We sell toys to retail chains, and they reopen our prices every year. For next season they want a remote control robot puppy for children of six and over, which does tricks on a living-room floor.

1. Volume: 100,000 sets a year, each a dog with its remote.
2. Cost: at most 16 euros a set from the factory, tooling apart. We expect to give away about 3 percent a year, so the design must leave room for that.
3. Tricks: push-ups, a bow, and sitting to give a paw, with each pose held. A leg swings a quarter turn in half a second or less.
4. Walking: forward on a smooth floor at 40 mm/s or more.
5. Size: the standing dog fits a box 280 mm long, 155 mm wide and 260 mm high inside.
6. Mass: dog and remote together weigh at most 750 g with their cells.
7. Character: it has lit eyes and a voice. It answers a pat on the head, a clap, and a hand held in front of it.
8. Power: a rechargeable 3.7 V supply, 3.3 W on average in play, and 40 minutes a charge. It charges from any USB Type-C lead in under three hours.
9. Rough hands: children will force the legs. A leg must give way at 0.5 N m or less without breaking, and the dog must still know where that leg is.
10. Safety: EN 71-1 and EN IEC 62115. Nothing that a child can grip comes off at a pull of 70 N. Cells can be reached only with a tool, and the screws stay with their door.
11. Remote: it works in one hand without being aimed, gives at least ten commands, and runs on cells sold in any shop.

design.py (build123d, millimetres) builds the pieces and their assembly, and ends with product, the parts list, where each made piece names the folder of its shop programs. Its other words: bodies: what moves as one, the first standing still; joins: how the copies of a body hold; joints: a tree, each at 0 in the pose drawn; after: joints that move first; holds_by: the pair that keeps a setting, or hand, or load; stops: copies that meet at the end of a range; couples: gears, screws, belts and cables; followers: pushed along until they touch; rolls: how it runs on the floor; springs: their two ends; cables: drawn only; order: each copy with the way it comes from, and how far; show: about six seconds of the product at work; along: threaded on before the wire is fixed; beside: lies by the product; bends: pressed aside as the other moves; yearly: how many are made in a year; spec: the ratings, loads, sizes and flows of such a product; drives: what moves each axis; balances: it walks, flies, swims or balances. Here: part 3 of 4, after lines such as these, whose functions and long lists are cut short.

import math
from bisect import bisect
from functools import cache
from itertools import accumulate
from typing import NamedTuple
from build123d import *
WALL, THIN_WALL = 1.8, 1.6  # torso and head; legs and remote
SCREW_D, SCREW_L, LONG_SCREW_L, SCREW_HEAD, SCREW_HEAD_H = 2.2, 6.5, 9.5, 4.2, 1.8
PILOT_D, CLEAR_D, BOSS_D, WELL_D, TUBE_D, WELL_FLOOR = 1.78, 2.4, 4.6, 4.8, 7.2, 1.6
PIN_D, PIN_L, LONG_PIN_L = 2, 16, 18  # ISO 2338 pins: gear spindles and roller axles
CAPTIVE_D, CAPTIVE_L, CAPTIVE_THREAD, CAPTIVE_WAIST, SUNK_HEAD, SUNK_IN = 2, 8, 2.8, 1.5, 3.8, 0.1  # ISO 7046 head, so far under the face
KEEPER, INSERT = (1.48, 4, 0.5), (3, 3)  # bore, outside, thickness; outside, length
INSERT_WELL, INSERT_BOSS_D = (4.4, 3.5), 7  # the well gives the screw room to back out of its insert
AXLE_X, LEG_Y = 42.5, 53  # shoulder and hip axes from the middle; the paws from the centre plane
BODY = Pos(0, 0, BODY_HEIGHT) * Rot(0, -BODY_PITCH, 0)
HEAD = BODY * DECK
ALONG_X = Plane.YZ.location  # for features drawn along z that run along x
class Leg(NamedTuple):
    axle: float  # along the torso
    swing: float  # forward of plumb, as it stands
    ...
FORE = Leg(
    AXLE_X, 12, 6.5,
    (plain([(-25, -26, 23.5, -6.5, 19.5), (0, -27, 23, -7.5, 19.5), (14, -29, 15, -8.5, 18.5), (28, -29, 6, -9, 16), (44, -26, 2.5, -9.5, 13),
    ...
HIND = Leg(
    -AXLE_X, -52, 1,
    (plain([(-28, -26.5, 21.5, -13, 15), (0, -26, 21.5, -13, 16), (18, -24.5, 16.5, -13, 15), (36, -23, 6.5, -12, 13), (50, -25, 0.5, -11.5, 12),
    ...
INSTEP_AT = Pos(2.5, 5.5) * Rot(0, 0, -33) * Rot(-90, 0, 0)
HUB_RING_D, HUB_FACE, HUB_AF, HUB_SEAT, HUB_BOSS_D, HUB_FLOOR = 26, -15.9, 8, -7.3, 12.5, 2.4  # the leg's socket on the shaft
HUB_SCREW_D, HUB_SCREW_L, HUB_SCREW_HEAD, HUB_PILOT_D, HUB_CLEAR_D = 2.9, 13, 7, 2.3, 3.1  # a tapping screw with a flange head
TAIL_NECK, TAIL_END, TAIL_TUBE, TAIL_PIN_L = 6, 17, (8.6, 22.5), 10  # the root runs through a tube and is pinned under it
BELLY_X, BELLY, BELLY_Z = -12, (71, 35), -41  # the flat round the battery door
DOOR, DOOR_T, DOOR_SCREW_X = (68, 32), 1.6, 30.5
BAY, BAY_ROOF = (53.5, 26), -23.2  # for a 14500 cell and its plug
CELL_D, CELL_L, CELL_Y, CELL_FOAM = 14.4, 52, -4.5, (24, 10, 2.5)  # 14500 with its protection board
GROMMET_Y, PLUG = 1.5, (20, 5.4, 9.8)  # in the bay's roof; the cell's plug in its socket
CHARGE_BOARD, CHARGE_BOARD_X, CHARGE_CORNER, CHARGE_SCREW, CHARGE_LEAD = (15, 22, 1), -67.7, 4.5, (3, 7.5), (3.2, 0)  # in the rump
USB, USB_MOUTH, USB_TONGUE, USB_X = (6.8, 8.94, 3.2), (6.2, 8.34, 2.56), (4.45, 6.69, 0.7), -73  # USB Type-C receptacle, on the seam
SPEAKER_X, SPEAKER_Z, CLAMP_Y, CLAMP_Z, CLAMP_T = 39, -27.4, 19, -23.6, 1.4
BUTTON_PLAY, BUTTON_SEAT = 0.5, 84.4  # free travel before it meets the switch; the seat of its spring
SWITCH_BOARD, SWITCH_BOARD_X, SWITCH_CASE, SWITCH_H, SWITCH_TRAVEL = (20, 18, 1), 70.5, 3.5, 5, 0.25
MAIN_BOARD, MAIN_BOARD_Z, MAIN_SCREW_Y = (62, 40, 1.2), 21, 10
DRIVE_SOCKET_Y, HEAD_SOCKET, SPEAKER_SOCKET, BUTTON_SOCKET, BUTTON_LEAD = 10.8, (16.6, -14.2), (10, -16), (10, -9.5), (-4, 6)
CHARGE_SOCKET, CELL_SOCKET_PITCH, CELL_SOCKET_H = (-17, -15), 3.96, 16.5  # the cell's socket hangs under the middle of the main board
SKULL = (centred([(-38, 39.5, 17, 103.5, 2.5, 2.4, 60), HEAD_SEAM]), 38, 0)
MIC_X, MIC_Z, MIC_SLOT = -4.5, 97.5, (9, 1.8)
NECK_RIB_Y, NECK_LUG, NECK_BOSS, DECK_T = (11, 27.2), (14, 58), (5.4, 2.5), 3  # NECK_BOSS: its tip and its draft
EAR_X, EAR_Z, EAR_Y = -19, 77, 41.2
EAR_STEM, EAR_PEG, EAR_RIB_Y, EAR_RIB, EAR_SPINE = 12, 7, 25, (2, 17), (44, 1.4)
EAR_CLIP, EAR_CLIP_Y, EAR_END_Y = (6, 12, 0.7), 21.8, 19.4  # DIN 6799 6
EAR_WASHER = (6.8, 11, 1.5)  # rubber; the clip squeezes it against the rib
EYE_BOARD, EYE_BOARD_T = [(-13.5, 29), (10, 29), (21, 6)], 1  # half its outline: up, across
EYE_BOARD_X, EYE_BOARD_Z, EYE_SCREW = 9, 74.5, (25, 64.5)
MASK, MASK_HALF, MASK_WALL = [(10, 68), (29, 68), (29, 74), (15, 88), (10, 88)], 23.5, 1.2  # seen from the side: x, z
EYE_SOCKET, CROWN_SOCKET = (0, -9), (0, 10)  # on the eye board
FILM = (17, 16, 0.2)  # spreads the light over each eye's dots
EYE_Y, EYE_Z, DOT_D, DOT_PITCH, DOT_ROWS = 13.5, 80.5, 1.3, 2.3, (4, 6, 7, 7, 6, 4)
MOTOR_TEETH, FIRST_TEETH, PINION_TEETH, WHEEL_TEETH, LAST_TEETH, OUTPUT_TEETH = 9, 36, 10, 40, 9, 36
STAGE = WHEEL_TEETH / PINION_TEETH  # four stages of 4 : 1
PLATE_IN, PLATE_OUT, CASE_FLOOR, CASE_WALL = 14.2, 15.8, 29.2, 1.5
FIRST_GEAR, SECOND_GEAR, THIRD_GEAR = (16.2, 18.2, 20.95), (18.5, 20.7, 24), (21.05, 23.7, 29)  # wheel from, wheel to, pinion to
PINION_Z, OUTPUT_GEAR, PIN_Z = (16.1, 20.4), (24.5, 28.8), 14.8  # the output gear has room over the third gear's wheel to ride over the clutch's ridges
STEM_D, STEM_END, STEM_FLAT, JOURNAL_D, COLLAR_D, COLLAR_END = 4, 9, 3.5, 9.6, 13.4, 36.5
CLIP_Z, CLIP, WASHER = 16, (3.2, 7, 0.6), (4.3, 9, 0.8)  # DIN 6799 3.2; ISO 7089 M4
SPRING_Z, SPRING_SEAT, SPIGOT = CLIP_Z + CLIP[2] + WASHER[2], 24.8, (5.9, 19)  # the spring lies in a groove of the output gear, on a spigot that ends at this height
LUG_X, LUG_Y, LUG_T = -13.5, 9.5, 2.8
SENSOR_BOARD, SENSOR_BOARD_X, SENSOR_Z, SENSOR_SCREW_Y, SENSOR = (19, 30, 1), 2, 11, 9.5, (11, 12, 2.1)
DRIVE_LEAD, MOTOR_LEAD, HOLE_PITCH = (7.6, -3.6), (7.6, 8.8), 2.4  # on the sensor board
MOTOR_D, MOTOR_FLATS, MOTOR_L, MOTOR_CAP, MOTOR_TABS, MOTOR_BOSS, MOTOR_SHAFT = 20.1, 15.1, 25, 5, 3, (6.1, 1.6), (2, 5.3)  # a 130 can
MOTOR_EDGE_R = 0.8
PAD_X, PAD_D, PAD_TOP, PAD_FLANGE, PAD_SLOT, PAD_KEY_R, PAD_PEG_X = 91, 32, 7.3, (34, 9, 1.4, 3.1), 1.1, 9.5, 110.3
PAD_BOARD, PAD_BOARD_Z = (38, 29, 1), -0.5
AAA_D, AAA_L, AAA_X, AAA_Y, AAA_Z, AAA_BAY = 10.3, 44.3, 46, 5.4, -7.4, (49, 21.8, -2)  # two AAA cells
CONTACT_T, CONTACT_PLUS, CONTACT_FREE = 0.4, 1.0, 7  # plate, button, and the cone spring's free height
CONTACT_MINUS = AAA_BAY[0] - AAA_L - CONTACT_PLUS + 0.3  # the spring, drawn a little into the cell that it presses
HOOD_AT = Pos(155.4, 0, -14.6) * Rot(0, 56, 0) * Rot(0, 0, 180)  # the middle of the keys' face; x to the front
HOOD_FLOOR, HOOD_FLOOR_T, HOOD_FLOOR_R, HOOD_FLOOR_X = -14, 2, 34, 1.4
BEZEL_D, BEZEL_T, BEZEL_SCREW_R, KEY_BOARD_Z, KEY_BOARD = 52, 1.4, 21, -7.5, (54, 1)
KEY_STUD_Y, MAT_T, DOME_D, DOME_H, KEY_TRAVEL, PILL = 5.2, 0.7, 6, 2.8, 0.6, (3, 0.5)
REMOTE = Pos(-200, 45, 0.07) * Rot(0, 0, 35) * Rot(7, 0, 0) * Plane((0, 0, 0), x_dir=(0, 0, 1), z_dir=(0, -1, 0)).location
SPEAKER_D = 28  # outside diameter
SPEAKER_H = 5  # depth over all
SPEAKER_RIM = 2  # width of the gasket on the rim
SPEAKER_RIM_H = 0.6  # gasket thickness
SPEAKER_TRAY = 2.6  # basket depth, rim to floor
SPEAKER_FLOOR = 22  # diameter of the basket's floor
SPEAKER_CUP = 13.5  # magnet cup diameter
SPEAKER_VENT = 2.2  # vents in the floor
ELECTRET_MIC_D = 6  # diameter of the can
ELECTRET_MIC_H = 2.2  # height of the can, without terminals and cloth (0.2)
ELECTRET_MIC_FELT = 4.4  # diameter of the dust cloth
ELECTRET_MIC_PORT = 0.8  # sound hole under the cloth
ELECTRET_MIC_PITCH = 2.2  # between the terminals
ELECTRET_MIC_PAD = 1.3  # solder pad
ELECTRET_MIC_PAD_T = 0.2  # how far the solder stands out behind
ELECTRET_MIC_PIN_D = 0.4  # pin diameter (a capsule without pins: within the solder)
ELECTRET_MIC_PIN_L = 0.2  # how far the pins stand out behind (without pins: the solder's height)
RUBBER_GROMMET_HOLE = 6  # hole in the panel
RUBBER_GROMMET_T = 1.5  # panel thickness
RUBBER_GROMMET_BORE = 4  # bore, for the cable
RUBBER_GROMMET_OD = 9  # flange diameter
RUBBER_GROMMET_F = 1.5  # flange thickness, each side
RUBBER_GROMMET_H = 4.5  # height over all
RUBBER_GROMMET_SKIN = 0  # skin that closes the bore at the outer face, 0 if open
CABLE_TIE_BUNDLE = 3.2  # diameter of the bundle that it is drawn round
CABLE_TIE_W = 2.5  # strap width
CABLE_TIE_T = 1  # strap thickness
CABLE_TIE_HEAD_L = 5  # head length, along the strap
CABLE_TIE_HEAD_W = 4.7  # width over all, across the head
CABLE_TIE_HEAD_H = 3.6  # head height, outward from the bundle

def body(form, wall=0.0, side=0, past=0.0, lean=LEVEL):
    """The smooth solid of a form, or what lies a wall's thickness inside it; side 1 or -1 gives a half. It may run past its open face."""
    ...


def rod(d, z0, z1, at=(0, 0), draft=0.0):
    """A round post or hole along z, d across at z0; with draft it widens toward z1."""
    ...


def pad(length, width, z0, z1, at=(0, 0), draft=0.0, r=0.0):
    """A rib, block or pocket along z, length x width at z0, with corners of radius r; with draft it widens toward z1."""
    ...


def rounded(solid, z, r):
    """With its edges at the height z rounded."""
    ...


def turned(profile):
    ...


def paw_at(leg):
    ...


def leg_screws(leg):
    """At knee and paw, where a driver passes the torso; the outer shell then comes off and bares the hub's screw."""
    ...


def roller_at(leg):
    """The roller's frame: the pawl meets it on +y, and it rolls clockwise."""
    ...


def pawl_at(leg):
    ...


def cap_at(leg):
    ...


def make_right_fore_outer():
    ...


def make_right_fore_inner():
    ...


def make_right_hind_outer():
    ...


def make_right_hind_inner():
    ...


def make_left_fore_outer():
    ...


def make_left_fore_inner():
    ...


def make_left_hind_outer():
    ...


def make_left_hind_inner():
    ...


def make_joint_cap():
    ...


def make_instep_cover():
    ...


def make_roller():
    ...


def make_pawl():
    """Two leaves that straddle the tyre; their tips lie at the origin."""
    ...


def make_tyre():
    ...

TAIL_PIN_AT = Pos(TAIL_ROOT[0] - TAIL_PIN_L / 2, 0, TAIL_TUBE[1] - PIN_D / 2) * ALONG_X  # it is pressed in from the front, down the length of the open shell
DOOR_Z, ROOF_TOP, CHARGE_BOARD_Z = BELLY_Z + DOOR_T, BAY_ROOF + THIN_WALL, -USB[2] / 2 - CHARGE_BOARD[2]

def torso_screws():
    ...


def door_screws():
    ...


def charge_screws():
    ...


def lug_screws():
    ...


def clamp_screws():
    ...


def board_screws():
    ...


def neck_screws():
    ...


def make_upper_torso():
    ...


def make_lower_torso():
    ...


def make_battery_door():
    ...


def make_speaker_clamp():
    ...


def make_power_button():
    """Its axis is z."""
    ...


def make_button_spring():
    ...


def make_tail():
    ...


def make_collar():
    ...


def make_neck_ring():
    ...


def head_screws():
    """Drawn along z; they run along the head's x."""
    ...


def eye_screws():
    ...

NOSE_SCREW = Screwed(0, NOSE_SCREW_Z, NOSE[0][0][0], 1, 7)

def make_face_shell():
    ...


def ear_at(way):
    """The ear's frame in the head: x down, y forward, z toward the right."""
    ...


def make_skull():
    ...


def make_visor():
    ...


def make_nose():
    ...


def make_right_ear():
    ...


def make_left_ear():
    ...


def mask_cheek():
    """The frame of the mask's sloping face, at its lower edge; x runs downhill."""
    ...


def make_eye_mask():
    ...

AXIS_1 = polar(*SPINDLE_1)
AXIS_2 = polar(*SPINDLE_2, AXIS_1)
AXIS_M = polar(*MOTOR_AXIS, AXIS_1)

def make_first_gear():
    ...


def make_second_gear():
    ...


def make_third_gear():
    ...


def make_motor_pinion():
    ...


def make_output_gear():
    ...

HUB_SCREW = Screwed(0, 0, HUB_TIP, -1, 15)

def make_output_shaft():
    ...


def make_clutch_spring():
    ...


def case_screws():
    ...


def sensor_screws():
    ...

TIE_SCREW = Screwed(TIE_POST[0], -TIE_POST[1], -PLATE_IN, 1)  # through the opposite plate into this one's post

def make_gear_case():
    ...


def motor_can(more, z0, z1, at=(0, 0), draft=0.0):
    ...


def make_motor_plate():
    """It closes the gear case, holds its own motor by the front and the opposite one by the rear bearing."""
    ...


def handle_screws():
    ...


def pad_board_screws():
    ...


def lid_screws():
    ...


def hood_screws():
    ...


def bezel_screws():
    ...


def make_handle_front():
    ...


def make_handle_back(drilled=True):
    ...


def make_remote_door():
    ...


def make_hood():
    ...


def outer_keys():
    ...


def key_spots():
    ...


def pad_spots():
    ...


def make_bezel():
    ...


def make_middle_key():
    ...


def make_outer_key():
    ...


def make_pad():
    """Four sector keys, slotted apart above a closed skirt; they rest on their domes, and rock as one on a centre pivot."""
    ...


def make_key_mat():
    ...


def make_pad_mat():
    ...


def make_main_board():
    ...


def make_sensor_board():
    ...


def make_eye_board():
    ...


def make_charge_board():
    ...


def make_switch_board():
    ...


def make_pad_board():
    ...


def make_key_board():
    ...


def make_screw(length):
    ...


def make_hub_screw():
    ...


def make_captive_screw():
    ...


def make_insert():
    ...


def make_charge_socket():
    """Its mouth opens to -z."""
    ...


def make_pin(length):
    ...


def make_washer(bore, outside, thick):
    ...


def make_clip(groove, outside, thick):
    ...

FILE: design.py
def make_motor():
    with BuildPart() as motor:
        add(rounded(motor_can(0, 0, MOTOR_CAP - MOTOR_L), 0, MOTOR_EDGE_R))
        add(motor_can(-0.5, MOTOR_CAP - MOTOR_L, -MOTOR_L))
        add([rod(MOTOR_BOSS[0], 0, MOTOR_BOSS[1]), rod(MOTOR_BOSS[0], -MOTOR_L, -MOTOR_L - MOTOR_TABS / 2)])
        add([pad(0.4, 2, -MOTOR_L, -MOTOR_L - MOTOR_TABS, (way * MOTOR_D / 3, 0)) for way in (-1, 1)])
        add(rod(MOTOR_SHAFT[0] + 0.04, MOTOR_BOSS[1], -2.6), mode=Mode.SUBTRACT)
    return motor.part


def make_motor_shaft():
    r = MOTOR_SHAFT[0] / 2
    return turned([(0, -2.5), (r, -2.5), (r, MOTOR_SHAFT[1] - 0.2), (r - 0.2, MOTOR_SHAFT[1]), (0, MOTOR_SHAFT[1])])


def make_sensor():
    with BuildPart() as sensor:
        add(pad(*SENSOR[:2], 0, SENSOR[2], r=2))
        add([rod(6.1, 0, SENSOR[2]), rod(8.1, 0.6, 1.5)], mode=Mode.SUBTRACT)
    return sensor.part


def make_sensor_rotor():
    with BuildPart() as rotor:
        add([rod(6, 0.1, SENSOR[2]), rod(8, 0.65, 1.45)])
        add(rod(STEM_D + 0.06, 0, SENSOR[2]) - pad(STEM_D, STEM_D + 1, 0, SENSOR[2], (STEM_FLAT + 0.03, 0)), mode=Mode.SUBTRACT)
    return rotor.part


def make_switch():
    with BuildPart() as switch:
        add([pad(6, 6, 0, SWITCH_CASE), *(pad(9, 0.7, 0, 0.3, (0, y)) for y in (-2.25, 2.25))])
        add(rod(3.7, 2.2, SWITCH_CASE), mode=Mode.SUBTRACT)
    return switch.part


def make_switch_plunger():
    return turned([(0, 2.2 + SWITCH_TRAVEL), (1.75, 2.2 + SWITCH_TRAVEL), (1.75, SWITCH_H - 0.15), (1.6, SWITCH_H), (0, SWITCH_H)])


def make_speaker_basket():
    a, b, g = SPEAKER_D / 2 - SPEAKER_RIM - 0.8, SPEAKER_FLOOR / 2, -SPEAKER_RIM_H
    with BuildPart() as basket:
        with BuildSketch(Plane.XZ):  # 0.5 mm sheet, pressed to a tray with a flat rim
            with BuildLine():
                Polyline((0, -SPEAKER_TRAY), (b, -SPEAKER_TRAY), (a, g), (SPEAKER_D / 2, g), (SPEAKER_D / 2, g - 0.5), (a + 0.5, g - 0.5), (b + 0.4, -SPEAKER_TRAY - 0.5), (0, -SPEAKER_TRAY - 0.5), close=True)
            make_face()
        revolve(axis=Axis.Z)
        with PolarLocations((SPEAKER_CUP + SPEAKER_FLOOR) / 4, 6):
            Cylinder(SPEAKER_VENT / 2, 100, mode=Mode.SUBTRACT)
        with Locations((0, 0, -SPEAKER_H)):
            Cylinder(SPEAKER_CUP / 2, SPEAKER_H - SPEAKER_TRAY, align=(Align.CENTER, Align.CENTER, Align.MIN))  # the magnet in its cup
        fillet(basket.edges().group_by(Axis.Z)[0], 0.5)
    return basket.part


def make_speaker_cone():
    a, g, c = SPEAKER_D / 2 - SPEAKER_RIM, -SPEAKER_RIM_H, SPEAKER_CUP * 0.36
    roll, low = 0.07 * SPEAKER_D, -SPEAKER_TRAY + 0.6
    with BuildPart() as cone:
        with BuildSketch(Plane.XZ):  # rim, roll, cone and dome: one curve drawn twice, 0.25 mm apart
            with BuildLine():
                for up in (0, 0.25):
                    Line((a - 0.02, g + up), (a - 0.8, g + up))
                    ThreePointArc((a - 0.8, g + up), (a - 0.8 - roll / 2, g + up + 0.1 * roll), (a - 0.8 - roll, g + up))
                    Line((a - 0.8 - roll, g + up), (c, low + up))
                    ThreePointArc((c, low + up), (c / 2, low + up + 0.19 * c), (0, low + up + 0.25 * c))
                Line((a - 0.02, g), (a - 0.02, g + 0.25))
                Line((0, low + 0.25 * c), (0, low + 0.25 * c + 0.25))
            make_face()
        revolve(axis=Axis.Z)
    return cone.part


def make_speaker_gasket():
    with BuildPart() as gasket:
        Cylinder(SPEAKER_D / 2, SPEAKER_RIM_H, align=(Align.CENTER, Align.CENTER, Align.MAX))
        Cylinder(SPEAKER_D / 2 - SPEAKER_RIM, SPEAKER_RIM_H, align=(Align.CENTER, Align.CENTER, Align.MAX), mode=Mode.SUBTRACT)
    return gasket.part


def make_speaker_terminals():
    wide = (SPEAKER_FLOOR - SPEAKER_CUP) / 2 - 0.6
    with BuildPart() as terminals:
        with Locations((0, -(SPEAKER_FLOOR + SPEAKER_CUP) / 4, -SPEAKER_TRAY - 0.5)):
            Box(SPEAKER_CUP * 0.38, wide, 0.6, align=(Align.CENTER, Align.CENTER, Align.MAX))
        with Locations((-SPEAKER_CUP * 0.1, -(SPEAKER_FLOOR + SPEAKER_CUP) / 4, -SPEAKER_TRAY - 1.1), (SPEAKER_CUP * 0.1, -(SPEAKER_FLOOR + SPEAKER_CUP) / 4, -SPEAKER_TRAY - 1.1)):
            Cylinder(min(wide, SPEAKER_CUP * 0.2) * 0.4, 0.2, align=(Align.CENTER, Align.CENTER, Align.MAX))  # solder
    return terminals.part


def make_cell():
    r = CELL_D / 2
    return turned([(0, 0), (r - 0.6, 0), (r, 0.6), (r, CELL_L - 0.6), (r - 0.6, CELL_L), (0, CELL_L)])


def make_cell_foam():
    with BuildPart() as foam:
        Box(*CELL_FOAM, align=(Align.CENTER, Align.CENTER, Align.MAX))
    return foam.part


def make_rubber_grommet_grommet():
    with BuildPart() as grommet:
        with Locations((0, 0, RUBBER_GROMMET_F / 2), (0, 0, -RUBBER_GROMMET_T - RUBBER_GROMMET_F / 2)):
            Cylinder(RUBBER_GROMMET_OD / 2, RUBBER_GROMMET_F)
        fillet(grommet.edges(), 0.4 * RUBBER_GROMMET_F)
        with Locations((0, 0, -RUBBER_GROMMET_T / 2)):
            Cylinder(RUBBER_GROMMET_HOLE / 2, RUBBER_GROMMET_T)  # the groove that the panel sits in
        with Locations((0, 0, RUBBER_GROMMET_F - RUBBER_GROMMET_SKIN)):
            Cylinder(RUBBER_GROMMET_BORE / 2, RUBBER_GROMMET_H - RUBBER_GROMMET_SKIN, align=(Align.CENTER, Align.CENTER, Align.MAX), mode=Mode.SUBTRACT)
        rims = grommet.edges().filter_by(GeomType.CIRCLE).filter_by(lambda e: abs(e.radius - RUBBER_GROMMET_BORE / 2) < 0.01).sort_by(Axis.Z)
        fillet(rims[:1] if RUBBER_GROMMET_SKIN else rims, 0.2 * RUBBER_GROMMET_F)
    return grommet.part


def make_cable_tie_tie():
    r = CABLE_TIE_BUNDLE / 2
    with BuildPart() as tie:
        with Locations((-r - CABLE_TIE_T / 2, 0, -r - CABLE_TIE_HEAD_H / 2)):
            Box(CABLE_TIE_HEAD_L, CABLE_TIE_HEAD_W, CABLE_TIE_HEAD_H)
            fillet(tie.edges().filter_by(Axis.Z), CABLE_TIE_HEAD_L / 5)
            fillet(tie.faces().sort_by(Axis.Z)[0].edges(), CABLE_TIE_T / 3)
            Box(CABLE_TIE_T * 2, CABLE_TIE_W + 0.6, CABLE_TIE_HEAD_H, mode=Mode.SUBTRACT)  # the slot for the tail
            Box(CABLE_TIE_T, CABLE_TIE_W, CABLE_TIE_HEAD_H)  # the tail, cut flush
        with BuildSketch(Plane.XZ):  # the strap leaves the head sideways and comes back down into it
            Circle(r + CABLE_TIE_T)
            with Locations((-(r + CABLE_TIE_T) / 2, -(r + CABLE_TIE_T) / 2)):
                Rectangle(r + CABLE_TIE_T, r + CABLE_TIE_T)
            Circle(r, mode=Mode.SUBTRACT)
            with Locations((-r / 2, -r / 2)):
                Rectangle(r, r, mode=Mode.SUBTRACT)
        extrude(amount=CABLE_TIE_W / 2, both=True)
    return tie.part


def make_eye_film():
    with BuildPart() as film:
        with BuildSketch():
            RectangleRounded(*FILM[:2], 1)
        extrude(amount=-FILM[2])
    return film.part


def make_pill():
    with BuildPart() as pill:
        Cylinder(PILL[0] / 2, PILL[1], align=(Align.CENTER, Align.CENTER, Align.MIN))
    return pill.part


def make_electret_mic_can():
    with BuildPart() as can:
        Cylinder(ELECTRET_MIC_D / 2, ELECTRET_MIC_H, align=(Align.CENTER, Align.CENTER, Align.MIN))
        fillet(can.edges().group_by(Axis.Z)[-1], 0.25)
        fillet(can.edges().group_by(Axis.Z)[0], 0.15)  # the edge is rolled over the board
        Cylinder(ELECTRET_MIC_D / 2 - 0.6, 0.2, align=(Align.CENTER, Align.CENTER, Align.MIN), mode=Mode.SUBTRACT)
        with Locations((0, 0, 0.2)):
            Cylinder(ELECTRET_MIC_D / 2 - 0.2, ELECTRET_MIC_H - 0.4, align=(Align.CENTER, Align.CENTER, Align.MIN), mode=Mode.SUBTRACT)
        with Locations((0, 0, ELECTRET_MIC_H)):
            Cylinder(ELECTRET_MIC_PORT / 2, 1, mode=Mode.SUBTRACT)
    return can.part


def make_electret_mic_cloth():
    with BuildPart() as cloth:
        with Locations((0, 0, ELECTRET_MIC_H)):
            Cylinder(ELECTRET_MIC_FELT / 2, 0.2, align=(Align.CENTER, Align.CENTER, Align.MIN))
    return cloth.part


def make_electret_mic_board():
    with BuildPart() as board:
        with Locations((0, 0, 0.2)):
            Cylinder(ELECTRET_MIC_D / 2 - 0.2, 0.4, align=(Align.CENTER, Align.CENTER, Align.MIN))
    return board.part


def make_electret_mic_terminals():
    with BuildPart() as terminals:
        with Locations((-ELECTRET_MIC_PITCH / 2, 0, 0.2), (ELECTRET_MIC_PITCH / 2, 0, 0.2)):
            Cylinder(ELECTRET_MIC_PAD / 2, ELECTRET_MIC_PAD_T + 0.2, align=(Align.CENTER, Align.CENTER, Align.MAX))
            Cylinder(ELECTRET_MIC_PIN_D / 2, ELECTRET_MIC_PIN_L + 0.2, align=(Align.CENTER, Align.CENTER, Align.MAX))
        with Locations((ELECTRET_MIC_PITCH / 2, 0, 0.2)):  # the track that joins ground to the can
            Box(ELECTRET_MIC_D / 2 - 0.6 - ELECTRET_MIC_PITCH / 2, ELECTRET_MIC_PAD / 2, 0.05, align=(Align.MIN, Align.CENTER, Align.MAX))
    return terminals.part


def make_touch_foil():
    """Stuck inside the back of the crown."""
    with BuildPart() as foil:
        add(body(SKULL, WALL + 0.02) & ALONG_X * pad(18, 12, -5, -50, (0, 84), r=2))
        add(body(SKULL, WALL + 0.17, 0, 1), mode=Mode.SUBTRACT)
    return foil.part


def make_aaa_cell():
    r = AAA_D / 2
    return turned([(0, 0), (r - 0.4, 0), (r, 0.5), (r, AAA_L - 1.7), (r - 0.4, AAA_L - 1.2), (1.85, AAA_L - 1.2), (1.85, AAA_L), (0, AAA_L)])


def make_plug():
    long, thick, wide = PLUG
    with BuildPart() as plug:
        add([pad(long / 2, thick - less, less / 2 - wide / 2, wide / 2 - less / 2, (way * long / 4, 0), r=0.5) for way, less in ((-1, 0.6), (1, 0))])
        add(pad(8, 2.4, 0, wide / 2 + 1.4))  # its latch
    return plug.part


def make_contact(poles):
    """A plate with a button for each plus pole and a cone spring for each minus pole: (y, plus)."""
    ys = [y for y, _ in poles]
    with BuildPart() as contact:
        add(pad(max(ys) - min(ys) + 9.6, 8, 0, CONTACT_T, (sum(ys) / len(ys), 0.7), r=2.5))
        for y, plus in poles:
            add(rod(4.5, 0, CONTACT_PLUS, (y, 0), -30) if plus else rod(6.4, 0, CONTACT_MINUS, (y, 0), -18) - rod(5.3, CONTACT_T, CONTACT_MINUS, (y, 0), -18))
    return contact.part


# ================================================================ where the pieces lie
class Corner(NamedTuple):
    """One of the four legs with its drive. way is -1 on the right and 1 on the left."""
    name: str
    joint: str
    leg: Leg
    way: int
    swing: tuple  # the controller's range, from the stance drawn; positive is backward

    @property
    def drive(self):
        return BODY * Plane((self.leg.axle, 0, 0), x_dir=(-self.leg.axle, 0, 0), z_dir=(0, self.way, 0)).location

    @property
    def limb(self):
        return Pos((BODY * Pos(self.leg.axle, self.way * LEG_Y)).position) * Rot(0, 90 - self.leg.swing, 0) * Rot(90, 0, 0)

    def fitting(self, place):
        """A place on the right leg, or its mirror image on the left one."""
        plane = Plane(place)
        origin, x_dir, z_dir = (Vector(v.X, v.Y, -self.way * v.Z) for v in (plane.origin, plane.x_dir, plane.z_dir))
        return self.limb * Plane(origin, x_dir=x_dir, z_dir=z_dir).location

    def train(self):
        """Places of the output shaft, the third, second and first gear and the motor's pinion, turned so that all teeth mesh."""
        down = Plane(self.drive.inverse() * self.limb).x_dir
        turns, axes = [math.degrees(math.atan2(down.Y, down.X))], [(0, 0), AXIS_1, AXIS_2, AXIS_1, AXIS_M]
        for (x0, y0), (x1, y1), count in zip(axes, axes[1:], (LAST_TEETH, PINION_TEETH, PINION_TEETH, MOTOR_TEETH)):
            line = math.degrees(math.atan2(y1 - y0, x1 - x0))
            turns.append(line + 180 + 180 / count - (turns[-1] - line) * STAGE)
        return [self.drive * Pos(*at) * Rot(0, 0, turn) for at, turn in zip(axes, turns)]

    @property
    def roller(self):
        return self.limb * roller_at(self.leg)


# The two legs of a side swing in one plane: a range ends where the paw nears the other leg, or the head.
SHOULDER_RANGE, HIP_RANGE = (-132, 63), (-113, 87)
CORNERS = (Corner("Right fore", "right shoulder", FORE, -1, SHOULDER_RANGE), Corner("Left fore", "left shoulder", FORE, 1, SHOULDER_RANGE),
           Corner("Right hind", "right hip", HIND, -1, HIP_RANGE), Corner("Left hind", "left hip", HIND, 1, HIP_RANGE))
SWITCH_AT = BODY * ALONG_X * Pos(0, 0, SWITCH_BOARD_X + SWITCH_BOARD[2])
SPEAKER_AT, MIC_AT = BODY * Pos(SPEAKER_X, 0, SPEAKER_Z) * Rot(0, 0, 90) * Rot(180, 0, 0), HEAD * Pos(MIC_X, 0, MIC_Z)
CELL_Z = DOOR_Z + CELL_D / 2  # the door presses it into the foam, by 28%
GROMMET_AT = BODY * Pos(0, GROMMET_Y, ROOF_TOP)
PLUG_AT = (-19, 9.5, CELL_Z)
EAR_CLIPS = [HEAD * Plane((EAR_X, way * EAR_CLIP_Y, EAR_Z), x_dir=(-1, 0, 0), z_dir=(0, -way, 0)).location for way in (-1, 1)]
KEYS = REMOTE * HOOD_AT
AAA_LOW, AAA_HIGH = (REMOTE * Pos(AAA_X + end * AAA_BAY[0] / 2, 0, AAA_Z) * ALONG_X * Rot(0, 90 + 90 * end, 0) for end in (-1, 1))

if __name__ == "__main__":
    screw, long_screw, hub_screw, pin, long_pin = make_screw(SCREW_L), make_screw(LONG_SCREW_L), make_hub_screw(), make_pin(PIN_L), make_pin(LONG_PIN_L)
    captive_screw, keeper, insert, outer_key = make_captive_screw(), make_washer(*KEEPER), make_insert(), make_outer_key()
    cap, instep, roller, tyre, pawl = make_joint_cap(), make_instep_cover(), make_roller(), make_tyre(), make_pawl()
    case, plate, motor, motor_shaft, pinion = make_gear_case(), make_motor_plate(), make_motor(), make_motor_shaft(), make_motor_pinion()
    first, second, third, output, shaft = make_first_gear(), make_second_gear(), make_third_gear(), make_output_gear(), make_output_shaft()
    spring, washer, clip, aaa = make_clutch_spring(), make_washer(*WASHER), make_clip(*CLIP), make_aaa_cell()
    sensor_board, sensor, sensor_rotor = make_sensor_board(), make_sensor(), make_sensor_rotor()
    ear_washer, ear_clip, film, pill = make_washer(*EAR_WASHER), make_clip(*EAR_CLIP), make_eye_film(), make_pill()
    assembly = Compound(children=[
        BODY * make_lower_torso(),  # Lower torso-1
        BODY * make_upper_torso(),  # Upper torso-1
        *[BODY * s.head() * long_screw for s in torso_screws()],  # Torso screw
        BODY * make_tail(),  # Tail-1
        BODY * TAIL_PIN_AT * make_pin(TAIL_PIN_L),  # Tail pin-1
        BODY * Pos(BELLY_X, 0, BELLY_Z) * make_battery_door(),  # Battery door-1
        *[BODY * s.head(DOOR_T - SUNK_IN) * captive_screw for s in door_screws()],  # Door screw
        *[BODY * s.head(-KEEPER[2]) * keeper for s in door_screws()],  # Door washer
        *[BODY * s.head(-INSERT_WELL[1]) * insert for s in door_screws()],  # Door insert
        BODY * Pos(CHARGE_BOARD_X, 0, CHARGE_BOARD_Z) * make_charge_board(),  # Charge board-1
        BODY * Pos(USB_X) * ALONG_X * make_charge_socket(),  # Charge socket-1
        *[BODY * s.head(CHARGE_BOARD[2]) * screw for s in charge_screws()],  # Charge screw
        BODY * Pos(BELLY_X - CELL_L / 2, CELL_Y, CELL_Z) * ALONG_X * make_cell(),  # Cell-1
        BODY * Pos(BELLY_X - 5, CELL_Y, BAY_ROOF) * make_cell_foam(),  # Cell foam-1
        GROMMET_AT * make_rubber_grommet_grommet(),  # Grommet-1
        GROMMET_AT * Pos(0, 0, RUBBER_GROMMET_F + CABLE_TIE_HEAD_W / 2) * Rot(-90, 0, 0) * make_cable_tie_tie(),  # Cable tie-1
        BODY * Pos(*PLUG_AT) * make_plug(),  # Cell plug-1
        SPEAKER_AT * make_speaker_basket(),  # Speaker basket-1
        SPEAKER_AT * make_speaker_cone(),  # Speaker cone-1
        SPEAKER_AT * make_speaker_gasket(),  # Speaker gasket-1
        SPEAKER_AT * make_speaker_terminals(),  # Speaker terminals-1
        BODY * Pos(SPEAKER_X, 0, CLAMP_Z) * make_speaker_clamp(),  # Speaker clamp-1
        *[BODY * s.head(CLAMP_T) * screw for s in clamp_screws()],  # Speaker screw
        BODY * ALONG_X * make_power_button(),  # Power button-1
        BODY * ALONG_X * Pos(0, 0, SWITCH_BOARD_X) * make_switch_board(),  # Switch board-1
        SWITCH_AT * make_switch(),  # Power switch-1
        SWITCH_AT * make_switch_plunger(),  # Switch plunger-1
        SWITCH_AT * Pos(0, 0, SWITCH_CASE) * make_button_spring(),  # Button spring-1
        BODY * Pos(0, 0, MAIN_BOARD_Z) * make_main_board(),  # Main board-1
        *[BODY * s.head(MAIN_BOARD[2]) * screw for s in board_screws()],  # Board screw
        *[c.drive * case for c in CORNERS],  # Gear case
        *[c.drive * plate for c in CORNERS],  # Motor plate
        *[c.drive * s.head(PLATE_OUT - PLATE_IN) * screw for c in CORNERS for s in case_screws()],  # Case screw
        *[c.drive * TIE_SCREW.head(PLATE_OUT - PLATE_IN) * screw for c in CORNERS],  # Tie screw
        *[BODY * s.head(LUG_T) * long_screw for s in lug_screws()],  # Lug screw
        *[c.drive * Pos(*AXIS_M, PLATE_IN) * motor for c in CORNERS],  # Motor
        *[c.train()[4] * Pos(0, 0, PLATE_IN) * motor_shaft for c in CORNERS],  # Motor shaft
        *[c.train()[4] * pinion for c in CORNERS],  # Motor pinion
        *[c.drive * Pos(*AXIS_1, PIN_Z) * long_pin for c in CORNERS],  # Long spindle
        *[c.drive * Pos(*AXIS_2, PIN_Z) * pin for c in CORNERS],  # Spindle
        *[c.train()[3] * first for c in CORNERS],  # First gear
        *[c.train()[2] * second for c in CORNERS],  # Second gear
        *[c.train()[1] * third for c in CORNERS],  # Third gear
        *[c.train()[0] * output for c in CORNERS],  # Output gear
        *[c.train()[0] * shaft for c in CORNERS],  # Output shaft
        *[c.train()[0] * Pos(0, 0, SPRING_Z) * spring for c in CORNERS],  # Clutch spring
        *[c.train()[0] * Pos(0, 0, CLIP_Z + CLIP[2]) * washer for c in CORNERS],  # Clutch washer
        *[c.train()[0] * Pos(0, 0, CLIP_Z) * clip for c in CORNERS],  # Clutch clip
        *[c.drive * Pos(SENSOR_BOARD_X, 0, SENSOR_Z - SENSOR_BOARD[2]) * sensor_board for c in CORNERS],  # Sensor board
        *[c.drive * Pos(0, 0, SENSOR_Z) * sensor for c in CORNERS],  # Position sensor
        *[c.train()[0] * Pos(0, 0, SENSOR_Z) * sensor_rotor for c in CORNERS],  # Sensor rotor
        *[c.drive * s.head(SENSOR_BOARD[2]) * screw for c in CORNERS for s in sensor_screws()],  # Sensor screw
        CORNERS[0].limb * make_right_fore_outer(),  # Right fore outer shell-1
        CORNERS[0].limb * make_right_fore_inner(),  # Right fore inner shell-1
        CORNERS[1].limb * make_left_fore_outer(),  # Left fore outer shell-1
        CORNERS[1].limb * make_left_fore_inner(),  # Left fore inner shell-1
        CORNERS[2].limb * make_right_hind_outer(),  # Right hind outer shell-1
        CORNERS[2].limb * make_right_hind_inner(),  # Right hind inner shell-1
        CORNERS[3].limb * make_left_hind_outer(),  # Left hind outer shell-1
        CORNERS[3].limb * make_left_hind_inner(),  # Left hind inner shell-1
        *[c.drive * HUB_SCREW.head(HUB_FLOOR) * hub_screw for c in CORNERS],  # Hub screw
        *[c.fitting(s.head()) * screw for c in CORNERS for s in leg_screws(c.leg)],  # Leg screw
        *[c.fitting(cap_at(c.leg)) * cap for c in CORNERS],  # Joint cap
        *[c.limb * paw_at(c.leg) * INSTEP_AT * instep for c in CORNERS],  # Instep cover
        *[c.roller * Pos(0, 0, -PIN_L / 2) * pin for c in CORNERS],  # Roller axle
        *[c.roller * roller for c in CORNERS],  # Roller
        *[c.roller * tyre for c in CORNERS],  # Tyre
        *[c.limb * pawl_at(c.leg) * pawl for c in CORNERS],  # Pawl
        HEAD * make_collar(),  # Collar-1
        HEAD * make_neck_ring(),  # Neck ring-1
        *[HEAD * s.head(DECK_T) * long_screw for s in neck_screws()],  # Neck screw
        HEAD * make_face_shell(),  # Face-1
        HEAD * make_skull(),  # Skull-1
        *[HEAD * ALONG_X * s.head() * screw for s in head_screws()],  # Head screw
        HEAD * make_visor(),  # Visor-1
        HEAD * make_nose(),  # Nose-1
        HEAD * ALONG_X * NOSE_SCREW.head() * screw,  # Nose screw-1
        HEAD * make_eye_mask(),  # Eye mask-1
        *[HEAD * mask_cheek() * Pos(-FILM[0] / 2 - 1.5, way * EYE_Y, -MASK_WALL) * film for way in (-1, 1)],  # Eye film
        HEAD * ALONG_X * Pos(0, EYE_BOARD_Z, EYE_BOARD_X) * make_eye_board(),  # Eye board-1
        *[HEAD * ALONG_X * s.head(EYE_BOARD_T + MASK_WALL) * long_screw for s in eye_screws()],  # Eye screw
        MIC_AT * make_electret_mic_can(),  # Microphone can-1
        MIC_AT * make_electret_mic_cloth(),  # Microphone cloth-1
        MIC_AT * make_electret_mic_board(),  # Microphone board-1
        MIC_AT * make_electret_mic_terminals(),  # Microphone terminals-1
        HEAD * make_touch_foil(),  # Touch foil-1
        HEAD * ear_at(-1) * make_right_ear(),  # Right ear-1
        HEAD * ear_at(1) * make_left_ear(),  # Left ear-1
        *[place * Rot(180, 0, 0) * ear_washer for place in EAR_CLIPS],  # Ear washer
        *[place * ear_clip for place in EAR_CLIPS],  # Ear clip
        REMOTE * make_handle_front(),  # Handle front-1
        REMOTE * make_handle_back(),  # Handle back-1
        *[REMOTE * s.head() * screw for s in handle_screws()],  # Handle screw
        REMOTE * make_pad(),  # Key pad-1
        REMOTE * make_pad_mat(),  # Pad mat-1

        *[REMOTE * Pos(*at, PAD_BOARD_Z + KEY_TRAVEL) * pill for at in pad_spots()],  # Pad pill
        REMOTE * Pos(PAD_X, 0, PAD_BOARD_Z - PAD_BOARD[2]) * make_pad_board(),  # Pad board-1
        *[REMOTE * s.head(PAD_BOARD[2]) * screw for s in pad_board_screws()],  # Pad screw
        REMOTE * make_remote_door(),  # Remote door-1
        *[REMOTE * s.head(WELL_FLOOR - SUNK_IN) * captive_screw for s in lid_screws()],  # Remote door screw
        *[REMOTE * s.head(-KEEPER[2]) * keeper for s in lid_screws()],  # Remote door washer
        *[REMOTE * s.head(-INSERT_WELL[1]) * insert for s in lid_screws()],  # Remote door insert
        AAA_LOW * make_contact([(-AAA_Y, False), (AAA_Y, True)]),  # Bridge contact-1
        AAA_HIGH * make_contact([(AAA_Y, True)]),  # Plus contact-1
        AAA_HIGH * make_contact([(-AAA_Y, False)]),  # Minus contact-1
        *[end * Pos(AAA_Y, 0, CONTACT_PLUS + AAA_L) * Rot(180, 0, 0) * aaa for end in (AAA_LOW, AAA_HIGH)],  # AAA cell
        KEYS * make_hood(),  # Hood-1
        *[KEYS * s.head(HOOD_FLOOR_T) * screw for s in hood_screws()],  # Hood screw
        KEYS * make_bezel(),  # Bezel-1
        KEYS * make_middle_key(),  # Middle key-1
        *[KEYS * place * outer_key for place in outer_keys()],  # Outer key
        KEYS * make_key_mat(),  # Key mat-1
        *[KEYS * Pos(*at, KEY_BOARD_Z + KEY_TRAVEL) * pill for at in key_spots()],  # Key pill
        KEYS * Pos(0, 0, KEY_BOARD_Z - KEY_BOARD[1]) * make_key_board(),  # Key board-1
        *[KEYS * s.head(KEY_BOARD[1]) * screw for s in bezel_screws()],  # Bezel screw
    ])


# ================================================================ product
X, Y, Z = (1, 0, 0), (0, 1, 0), (0, 0, 1)
WHITE, GREY, BLACK = "#f0f0f2 plastic", "#4a4a4c plastic", "#1c1c1c plastic"
PAIR, TRIO, RAINBOW = ("red", "black"), ("red", "white", "black"), ("black", "yellow", "orange", "green", "blue", "red")
STAGES = ("third gear", "second gear", "first gear", "rotor")


def point(frame, *at):
    return [round(v, 3) for v in (frame * Pos(*at)).position]


def toward(frame, way, sign=1):
    return [round(sign * v, 5) for v in ((frame * Pos(*way)).position - frame.position).normalized()]


def copies(name, count, k=0):
    """The k-th run of so many copies."""
    return [f"{name}-{k * count + n + 1}" for n in range(count)]


def put(names, frame, way, sign=1, travel=40):
    return {"put": [names] if isinstance(names, str) else names, "from": toward(frame, way, sign), "travel": travel}


def made(name, material, finish, **more):
    return {name: {"folder": name.lower().replace(" ", "_"), "material": material, "finish": finish, **more}}


def bought(name, what, material, finish, grams, **more):
    return {name: {"bought": what, "material": material, "finish": finish, "grams": grams, **more}}


def wire(d, colour, *stops):
    """A cable in the torso's body, through (frame, point, direction)."""
    return {"d": d, "finish": f"{colour} plastic", "through": [["torso", point(frame, *at), toward(frame, way)] for frame, at, way in stops]}


def lead(d, colours, *stops):
    """Cores side by side, through (frame, point, direction, step from core to core). None is an empty way of the plug."""
    beside = lambda n, at, step: tuple(Vector(at) + Vector(step) * (n - (len(colours) - 1) / 2))
    return [wire(d, colour, *((frame, beside(n, at, step), way) for frame, at, way, step in stops)) for n, colour in enumerate(colours) if colour]


def legs(*angles):
    return {c.joint: angle for c, angle in zip(CORNERS, angles)}


def drive_steps(k, c):
    """One drive with its leg."""
    n, inward = k + 1, lambda names, travel=30: put(names, c.drive, Z, -1, travel)
    return [
        {"group": f"clutch {n}", "steps": [{"put": [f"Output shaft-{n}"]}, inward(f"Output gear-{n}"), inward(f"Clutch spring-{n}"), inward(f"Clutch washer-{n}"),
                                           put(f"Clutch clip-{n}", c.train()[0], X, -1, 12)]},
        {"group": f"motor {n}", "steps": [{"put": [f"Motor-{n}", f"Motor shaft-{n}"]}, put(f"Motor pinion-{n}", c.drive, Z, 1, 10)]},
        {"group": f"sensor {n}", "steps": [{"put": [f"Sensor board-{n}"]}, put([f"Position sensor-{n}", f"Sensor rotor-{n}"], c.drive, Z, 1, 10)]},
        {"group": f"roller {n}", "steps": [{"put": [f"Roller-{n}"]}, put(f"Tyre-{n}", c.drive, Z, 1, 10)]},
        {"group": f"drive {n}", "steps": [
            {"put": [f"Gear case-{n}"]}, inward([f"Long spindle-{n}", f"Spindle-{n}"]), inward(f"@clutch {n}", 40),
            *(put(name, c.drive, Z, 1, 35) for name in (f"{c.name} inner shell-1", f"Hub screw-{n}", f"Roller axle-{n}", f"@roller {n}", f"Pawl-{n}", f"Instep cover-{n}",
                                                        f"{c.name} outer shell-1")),
            inward(copies("Leg screw", 2, k), 45), put(f"Joint cap-{n}", c.drive, Z, 1, 10),
            *(inward(names) for names in (f"Third gear-{n}", f"Second gear-{n}", f"First gear-{n}", f"Motor plate-{n}", copies("Case screw", 3, k), f"@motor {n}", f"@sensor {n}",
                                          copies("Sensor screw", 2, k)))]}]


def drive_wires(c):
    """The six-core lead from the main board to a sensor board, and the pair from there to the motor's tabs."""
    end, x, back = math.copysign(1, c.leg.axle), SENSOR_BOARD_X + DRIVE_LEAD[0], SENSOR_Z - SENSOR_BOARD[2]
    tab_z, tab_y = PLATE_IN - MOTOR_L - MOTOR_TABS / 2, AXIS_M[1]
    return [*lead(0.9, RAINBOW, (BODY, (end * MAIN_BOARD[0] / 2, c.way * DRIVE_SOCKET_Y, SOCKET_TOP - 1.5), (end, 0, 0), (0, 2 * end, 0)),
                  (BODY, (end * 38, c.way * 5, 15), (0, -c.way * 0.4, -1), (0.7 * end * c.way, 0.7 * end, 0)), (c.drive, (x, DRIVE_LEAD[1], back), Z, (0, HOLE_PITCH, 0))),
            wire(0.9, "red", (c.drive, (x, MOTOR_LEAD[1] - HOLE_PITCH / 2, back), (0, 0, -1)), (c.drive, (13, 9, -9), (0.1, 0, -1)), (c.drive, (AXIS_M[0] - MOTOR_D / 3, tab_y, tab_z), X)),
            wire(0.9, "black", (c.drive, (x, MOTOR_LEAD[1] + HOLE_PITCH / 2, back), (0, 0, -1)), (c.drive, (13.5, 15.5, -6), (0.2, 0.2, -1)), (c.drive, (24, 17.3, tab_z), X),
                 (c.drive, (AXIS_M[0] + MOTOR_D / 3, tab_y + 1, tab_z), (0, -1, 0)))]


SOCKET_H = 4.3  # of the small sockets on the boards
SOCKET_TOP = MAIN_BOARD_Z + MAIN_BOARD[2] + SOCKET_H
SCREWS = {SCREW_L: ("Speaker", "Board", "Charge", "Case", "Tie", "Sensor", "Leg", "Head", "Nose", "Handle", "Hood", "Bezel", "Pad"), LONG_SCREW_L: ("Torso", "Lug", "Neck", "Eye")}
DOORS = (("Door", "Battery door-1", "Lower torso-1", BODY), ("Remote door", "Remote door-1", "Handle back-1", REMOTE))
LOOSE_KEYS = ["Middle key-1", *copies("Outer key", len(outer_keys()))]
MOTOR_NAME = "small brushed DC motor 130, 3.7 V, 13000 rpm, short knurled shaft"
SENSOR_NAME = "hollow-shaft rotary position sensor 11 x 12, 10k, 4 mm D bore"
SWITCH_NAME = "tactile switch 6 x 6 x 5, surface mount, 1.6 N"
SPEAKER_NAME, SPEAKER = "small loudspeaker 28 x 5, 8 ohm, 0.5 W", [f"Speaker {part}-1" for part in ("basket", "cone", "gasket", "terminals")]
MIC_NAME, MICROPHONE = "electret microphone capsule 6 x 2.2, solder pads, -42 dB", [f"Microphone {part}-1" for part in ("can", "cloth", "board", "terminals")]
PIECES = [
    *(made(name, "ABS", GREY) for name in ("Lower torso", "Upper torso", "Battery door", "Neck ring")),
    *(made(name, "ABS", BLACK) for name in ("Collar", "Nose", "Eye mask", "Joint cap", "Instep cover", "Power button", "Speaker clamp", "Bezel", "Key pad", "Right ear", "Left ear")),
    *(made(name, "ABS", WHITE) for name in ("Face", "Skull", "Gear case", "Motor plate", "Handle front", "Handle back", "Remote door", "Hood", "Middle key", "Outer key")),
    *(made(f"{c.name} {half} shell", "ABS", WHITE) for c in CORNERS for half in ("outer", "inner")),
    *(made(name, "TPE", "#222222 plastic") for name in ("Tail", "Tyre")),
    *(made(name, "acetal (POM)", "white plastic") for name in ("Motor pinion", "Second gear", "Output gear", "Roller")),
    *(made(name, "PA6", "#e8e2c8 plastic") for name in ("First gear", "Third gear", "Output shaft")),
    made("Pawl", "PA6", "#e8e2c8 plastic", flexible=True),
    *(made(name, "silicone", "#d8dcd8 plastic") for name in ("Key mat", "Pad mat")),
    *(made(f"{name} board", "FR4", "green plastic") for name in ("Main", "Charge", "Sensor", "Eye", "Switch", "Pad", "Key")),
    made("Visor", "PC", "#141012 smoked plastic"), *(made(f"{name} spring", "spring steel", "steel") for name in ("Clutch", "Button")),
    *({f"{name} screw": {"bought": f"TAPPING {SCREW_D}x{length}"}} for length, names in SCREWS.items() for name in names),
    bought("Hub screw", f"flange-head tapping screw {HUB_SCREW_D} x {HUB_SCREW_L}, cross recess", "steel", "zinc steel", 0.9,
           threads=[{"male": True, "d": HUB_SCREW_D, "pitch": -1.3, "from": [0, 0, 0], "to": [0, 0, -HUB_SCREW_L]}]),
    *(piece for name, *_ in DOORS for piece in (
        bought(f"{name} screw", f"captive countersunk screw M{CAPTIVE_D} x {CAPTIVE_L}, waisted, cross recess", "steel", "zinc steel", 0.16,
               threads=[{"male": True, "d": CAPTIVE_D, "pitch": 0.4, "from": [0, 0, CAPTIVE_THREAD - CAPTIVE_L], "to": [0, 0, -CAPTIVE_L]}]),
        bought(f"{name} washer", "nylon retaining washer for a captive M2 screw, 1.48 x 4 x 0.5", "PA6", "natural white nylon", 0.01, flexible=True),
        {f"{name} insert": {"bought": f"INSERT M{CAPTIVE_D}x{INSERT[1]}"}})),
    *({name: {"bought": f"ISO2338 {PIN_D}x{length}"}} for name, length in (("Long spindle", LONG_PIN_L), ("Spindle", PIN_L), ("Roller axle", PIN_L), ("Tail pin", TAIL_PIN_L))),
    {"Clutch washer": {"bought": "ISO7089 M4"}, "Clutch clip": {"bought": "DIN6799 3.2"}, "Ear clip": {"bought": "DIN6799 6"}, "AAA cell": {"bought": "CELL AAA"}},
    bought("Motor", MOTOR_NAME, "steel", "zinc steel", 16.6), bought("Motor shaft", MOTOR_NAME, "steel", "steel", 0.25),
    bought("Position sensor", SENSOR_NAME, "PA6", "black plastic", 0.3), bought("Sensor rotor", SENSOR_NAME, "PA6", "white plastic", 0.06),
    bought("Power switch", SWITCH_NAME, "PA6", "black plastic", 0.25), bought("Switch plunger", SWITCH_NAME, "acetal (POM)", "grey plastic", 0.03),
    bought("Cell", "lithium-ion cell 14500, 3.7 V, 750 mAh, high-rate 8 C, with 8 A protection board, 10k thermistor and three leads", "steel", "blue plastic", 20),
    bought("Cell plug", "keyed, latching three-pole plug and socket, 3.0 mm pitch, 8.5 A", "PA6", "white plastic", 1.5),
    bought("Charge socket", "USB Type-C receptacle, 6 pins, power only, 5 V 3 A", "stainless steel", "nickel", 0.5),
    bought("Ear washer", "rubber washer 6.8 x 11 x 1.5", "rubber", "black rubber", 0.1),
    bought("Cell foam", "self-adhesive foam pad 24 x 10 x 2.5", "foam", "black", 0.04),
    bought("Grommet", "rubber grommet for a 6 mm hole, 6 x 4, 1.5 mm panel", "rubber", "black rubber", 0.2, flexible=True),
    bought("Cable tie", "cable tie 2.5 x 100, nylon, 80 N", "pa66", "natural white nylon", 0.3, flexible=True),
    bought("Eye film", "self-adhesive diffuser film 17 x 16 x 0.2", "PET", "clear", 0.07),
    *(bought(f"{name} pill", "conductive rubber pill 3 x 0.5, carbon-filled silicone", "silicone", "black rubber", 0.005) for name in ("Key", "Pad")),
    bought("Speaker basket", SPEAKER_NAME, "zinc steel", "zinc steel", 5.2), bought("Speaker cone", SPEAKER_NAME, "paper or polyester film", "black", 0.16, flexible=True),
    bought("Speaker gasket", SPEAKER_NAME, "grey board", "grey", 0.08), bought("Speaker terminals", SPEAKER_NAME, "epoxy board with solder pads", "green", 0.03),
    bought("Microphone can", MIC_NAME, "aluminium", "aluminium", 0.132), bought("Microphone cloth", MIC_NAME, "polyester cloth", "black", 0.001),
    bought("Microphone board", MIC_NAME, "glass epoxy board", "green", 0.066), bought("Microphone terminals", MIC_NAME, "tinned copper", "tin", 0.004),
    bought("Touch foil", "self-adhesive copper foil 18 x 14", "copper", "copper", 0.2, flexible=True),
    *(bought(f"{name} contact", f"AAA battery contact, {kind}, nickel-plated", "spring steel", "nickel", grams, flexible="spring" in kind)
      for name, kind, grams in (("Bridge", f"spring {CONTACT_FREE} mm free and button on one plate", 0.8), ("Plus", "button plate", 0.3), ("Minus", f"spring plate, {CONTACT_FREE} mm free", 0.45))),
]

product = {
    "name": "Remote-control stunt puppy",
    "yearly": 100000,
    "pieces": {name: entry for piece in PIECES for name, entry in piece.items()},
    "bodies": {
        "torso": ["Lower torso-1"],
        **{name: members for k, c in enumerate(CORNERS) for name, members in {
            f"{c.name.lower()} leg": [f"{c.name} outer shell-1", f"{c.name} inner shell-1", *copies("Leg screw", 2, k), *(f"{name}-{k + 1}" for name in (
                "Output shaft", "Output gear", "Clutch spring", "Clutch washer", "Clutch clip", "Sensor rotor", "Hub screw", "Joint cap", "Instep cover", "Roller axle", "Pawl"))],
            **{f"{c.joint} {stage}": [f"{stage.capitalize()}-{k + 1}"] for stage in STAGES[:3]},
            f"{c.joint} rotor": [f"Motor shaft-{k + 1}", f"Motor pinion-{k + 1}"],
            f"{c.name.lower()} roller": [f"Roller-{k + 1}", f"Tyre-{k + 1}"]}.items()},
        "right ear": ["Right ear-1", "Ear washer-1", "Ear clip-1"], "left ear": ["Left ear-1", "Ear washer-2", "Ear clip-2"],
        "button": ["Power button-1"], "plunger": ["Switch plunger-1"], **{f"key {n}": [copy] for n, copy in enumerate(LOOSE_KEYS, 1)}},
    "joins": [
        *(join for k, c in enumerate(CORNERS) for join in (
            [f"Motor pinion-{k + 1}", f"Motor shaft-{k + 1}", "press"], [f"Sensor rotor-{k + 1}", f"Output shaft-{k + 1}", "press"],
            [f"Position sensor-{k + 1}", f"Sensor board-{k + 1}", "solder"], [f"Joint cap-{k + 1}", f"{c.name} outer shell-1", "glue"], [f"Tyre-{k + 1}", f"Roller-{k + 1}", "press"])),
        *([insert, shell, "press"] for name, _, shell, _ in DOORS for insert in copies(f"{name} insert", 2)), ["Charge socket-1", "Charge board-1", "solder"],
        *([f"{name} washer-{n}", f"{name} screw-{n}", "press"] for name, *_ in DOORS for n in (1, 2)),  # run over the thread, it grips the waist lightly
        ["Power switch-1", "Switch board-1", "solder"], ["Tail pin-1", "Tail-1", "press"], ["Visor-1", "Face-1", "glue"], ["Touch foil-1", "Skull-1", "glue"],
        ["Microphone can-1", "Skull-1", "glue"], ["Cell foam-1", "Lower torso-1", "glue"], *([film, "Eye mask-1", "glue"] for film in copies("Eye film", 2)),
        *([f"{name} contact-1", "Handle back-1", "glue"] for name in ("Bridge", "Plus", "Minus")),
        *([pill, f"{name} mat-1", "glue"] for name, count in (("Key", len(key_spots())), ("Pad", len(pad_spots()))) for pill in copies(f"{name} pill", count))],
    "joints": [
        *(joint for c in CORNERS for joint in (
            {"name": c.joint, "type": "hinge", "on": "torso", "moves": f"{c.name.lower()} leg", "at": point(c.drive, 0, 0, CASE_FLOOR), "axis": Y, "range": c.swing,
             **({"after": {c.joint.replace("hip", "shoulder"): -90}} if c.leg is HIND else {})},
            *({"name": f"{c.joint} {stage}", "type": "hinge", "on": "torso", "moves": f"{c.joint} {stage}", "at": point(place, 0, 0, z), "axis": Y}
              for stage, place, z in zip(STAGES, c.train()[1:], (THIRD_GEAR[1], SECOND_GEAR[1], FIRST_GEAR[1], PLATE_IN))),
            {"name": f"{c.name.lower()} roller", "type": "hinge", "on": f"{c.name.lower()} leg", "moves": f"{c.name.lower()} roller", "at": point(c.roller), "axis": Y})),
        # The ears turn all round on their friction washers, so that there is no stop for a child to break
        *({"name": f"{name} ear", "type": "hinge", "on": "torso", "moves": f"{name} ear", "at": point(HEAD, EAR_X, way * EAR_RIB_Y, EAR_Z), "axis": Y,
           "holds_by": [f"Ear washer-{n}", "Skull-1"]} for name, way, n in (("right", -1, 1), ("left", 1, 2))),
        *({"name": f"key {n}", "type": "slide", "on": "torso", "moves": f"key {n}", "at": point(KEYS, *at, 0), "axis": toward(KEYS, Z, -1), "range": [0, KEY_TRAVEL]}
          for n, at in enumerate(key_spots(), 1)),
        *({"name": name, "type": "slide", "on": "torso", "moves": moves, "at": point(SWITCH_AT, 0, 0, SWITCH_H), "axis": toward(BODY, X, -1), "range": [0, travel]}
          for name, moves, travel in (("power button", "button", BUTTON_PLAY + SWITCH_TRAVEL), ("switch", "plunger", SWITCH_TRAVEL)))],
    "stops": [{"joint": "power button", "at": 0, "between": ["Power button-1", "Lower torso-1"]},
              {"joint": "power button", "at": BUTTON_PLAY + SWITCH_TRAVEL, "between": ["Power button-1", "Switch plunger-1"]},
              {"joint": "switch", "at": SWITCH_TRAVEL, "between": ["Switch plunger-1", "Power switch-1"]},
              *({"joint": f"key {n}", "at": at, "between": [copy, other]} for n, copy in enumerate(LOOSE_KEYS, 1) for at, other in ((0, "Bezel-1"), (KEY_TRAVEL, "Key mat-1")))],
    # A pawl's leaves ride over the roller's teeth as the paw rolls forward, and stand against them when it pushes back
    "bends": [*([f"Pawl-{k + 1}", f"Roller-{k + 1}"] for k in range(len(CORNERS))), *(["Key mat-1", copy] for copy in LOOSE_KEYS)],
    "rolls": {"along": X, "wheels": [[f"{c.name.lower()} roller", f"Tyre-{k + 1}"] for k, c in enumerate(CORNERS)]},
    "followers": [{"joint": "switch", "between": ["Switch plunger-1", "Power button-1"], "toward": -1}],
    "springs": [{"copy": "Button spring-1", "from": ["torso", point(SWITCH_AT, 0, 0, SWITCH_CASE)], "to": ["button", point(BODY, BUTTON_SEAT, 0, 0)]}],
    "couples": [{"follows": f"{c.joint} {stage}", "drive": f"{c.joint} {before}".strip(), "ratio": -STAGE, "between": [f"{pinion}-{k + 1}", f"{wheel}-{k + 1}"]}
                for k, c in enumerate(CORNERS)
                for stage, before, pinion, wheel in zip(STAGES, ("", *STAGES), ("Third gear", "Second gear", "First gear", "Motor pinion"), ("Output gear", "Third gear", "Second gear", "First gear"))],
    # 0.7 mN m at best efficiency x 256 x 0.66 gives the rated torque; the clutch limits the peak.
    "drives": [{"joint": c.joint, "by": [f"Motor-{k + 1}", f"Motor shaft-{k + 1}"], "rated": 0.12, "peak": 0.4, "speed": 240, "brake": False} for k, c in enumerate(CORNERS)],
    "balances": True,
    "beside": ["Handle back-1", *copies("Remote door screw", 2), "Bridge contact-1", "Plus contact-1", "Minus contact-1"],
    # Rails: VBAT, 3.7 V from the 14500 cell (6 A) through its 8.5 A plug, 20 AWG leads, a 5 A resettable fuse and the main MOSFET; 0.9 A mean, 4.7 A with all four legs held.
    #   Cell and supply path have 0.15 ohm, so VBAT then stays at 3.0 V. +3V0 from a 500 mA regulator, 0.15 A; all on it works down to 2.4 V, and the drivers down to 1.8 V.
    # Charging: 5 V from a standard USB lead (left out) to the charge board in the rump, which gives 0.35 A and watches the cell's thermistor, by a three-core lead.
    # Motors: a DRV8837 (1.8 A) on each drive's sensor board, with interlock, braking and thermal cut-out. A stalled motor takes 1.4 A, which slips the clutch; a 0.5 A resettable fuse
    #   guards a jammed motor. VBAT and two inputs come by a six-core lead with a 2 A plug, and a pair goes on to the motor. There are no brakes: the motors hold a pose.
    # Position sensors: 3 V, wiper and ground in the same six-core leads, to four analogue inputs. A fifth reads VBAT, and the controller switches off at a low cell.
    # Speaker: the amplifier on VBAT, by a pair. Power button: by a pair to a flip-flop that works the main MOSFET, through a soft start, and the regulator; it cuts drives and logic without the controller.
    # Eyes, infrared lamp and receiver: the eye board, with a controller of its own, by a four-core lead through the neck. Microphone (40 dB amplifier) and touch foil: by one plug on it.
    # Remote: 3 V from two AAA cells to the pad board, 15 mA; a six-core lead goes on to the key board.
    "cables": [
        *(cable for c in CORNERS for cable in drive_wires(c)),
        *lead(1.6, TRIO, (BODY, (-36, CELL_Y + CELL_D / 2, CELL_Z), Y, (0, 0, 2)), (BODY, (PLUG_AT[0] - PLUG[0] / 2, PLUG_AT[1], CELL_Z), X, (0, 0, 3))),
        # its crimped contacts pass through the grommet, and then click into the plug for the main board
        *lead(1.6, TRIO[::-1], (BODY, (PLUG_AT[0] + PLUG[0] / 2, PLUG_AT[1], CELL_Z), X, (0, 0, -3)), (BODY, (-3, 6.5, BAY_ROOF - 7), (1, -0.9, 0.5), (0.9, 0.4, -1.3)),
              *((GROMMET_AT, (0, 0, z), Z, (1.1, 0, 0)) for z in (-3.5, 6)), (BODY, (0, -3, -7), Z, (1, 1.4, 0)), (BODY, (0, 0, MAIN_BOARD_Z - CELL_SOCKET_H), Z, (0, CELL_SOCKET_PITCH, 0))),
        *lead(0.7, TRIO, (BODY, (CHARGE_BOARD_X + CHARGE_LEAD[0], CHARGE_LEAD[1], CHARGE_BOARD_Z + CHARGE_BOARD[2] + SOCKET_H), Z, Y), (BODY, (-54, 0, 14), (1, 0, 1), Y),
              (BODY, (-40, -2, 30), (1, -0.3, 0.3), Y), (BODY, (-24, -11, 31), (1, -0.5, 0), Y), (BODY, (*CHARGE_SOCKET, SOCKET_TOP), (0.5, -0.2, -1), Y)),
        *lead(0.8, PAIR, (SPEAKER_AT, (0, -(SPEAKER_FLOOR + SPEAKER_CUP) / 4, -SPEAKER_TRAY - 1.3), (0, 0, -1), (0.2 * SPEAKER_CUP, 0, 0)), (BODY, (35, 0, 0), Z, Y), (BODY, (35, 0, 23), Z, Y),
              (BODY, (22, -6, 31), (-1, -0.7, 0), (0.6, -0.8, 0)), (BODY, (*SPEAKER_SOCKET, SOCKET_TOP), (-0.5, -0.5, -1), X)),
        *lead(0.8, ("black", "blue"), (BODY, (SWITCH_BOARD_X, *BUTTON_LEAD), (-1, 0, 0), (0, 2, 0)), (BODY, (56, -4, 18), (-1, 0, 0.8), Y), (BODY, (24, -2, 33), (-1, -0.2, 0), Y),
              (BODY, (*BUTTON_SOCKET, SOCKET_TOP), (-0.4, -0.3, -1), (-1, 0, 0))),
        # a loop in the chest and one in the skull let the leads be plugged in while the shells stand apart
        *lead(0.7, ("black", None, "green", "yellow", "red"), (BODY, (*HEAD_SOCKET, SOCKET_TOP), Z, Y), (BODY, (24, -11, 33), (1, 0.4, 0), Y), (BODY, (43, 1.5, 20), (0, 0, -1), Y),
              (BODY, (43, 2, -10), (0, 0, -1), Y), (BODY, (48, 2, -15), X, Y), (BODY, (53, 2, -10), Z, Y), (BODY, (50, 1.5, 20), (-0.1, 0, 1), Y),
              (HEAD, (0, 0, 1), Z, Y), (HEAD, (-1, 0, 36), (-0.1, 0, 1), Y), (HEAD, (-20, 0, 52), (-0.3, 0, 1), Y),
              (HEAD, (EYE_BOARD_X - SOCKET_H, EYE_SOCKET[0], EYE_BOARD_Z + EYE_SOCKET[1]), X, Y)),
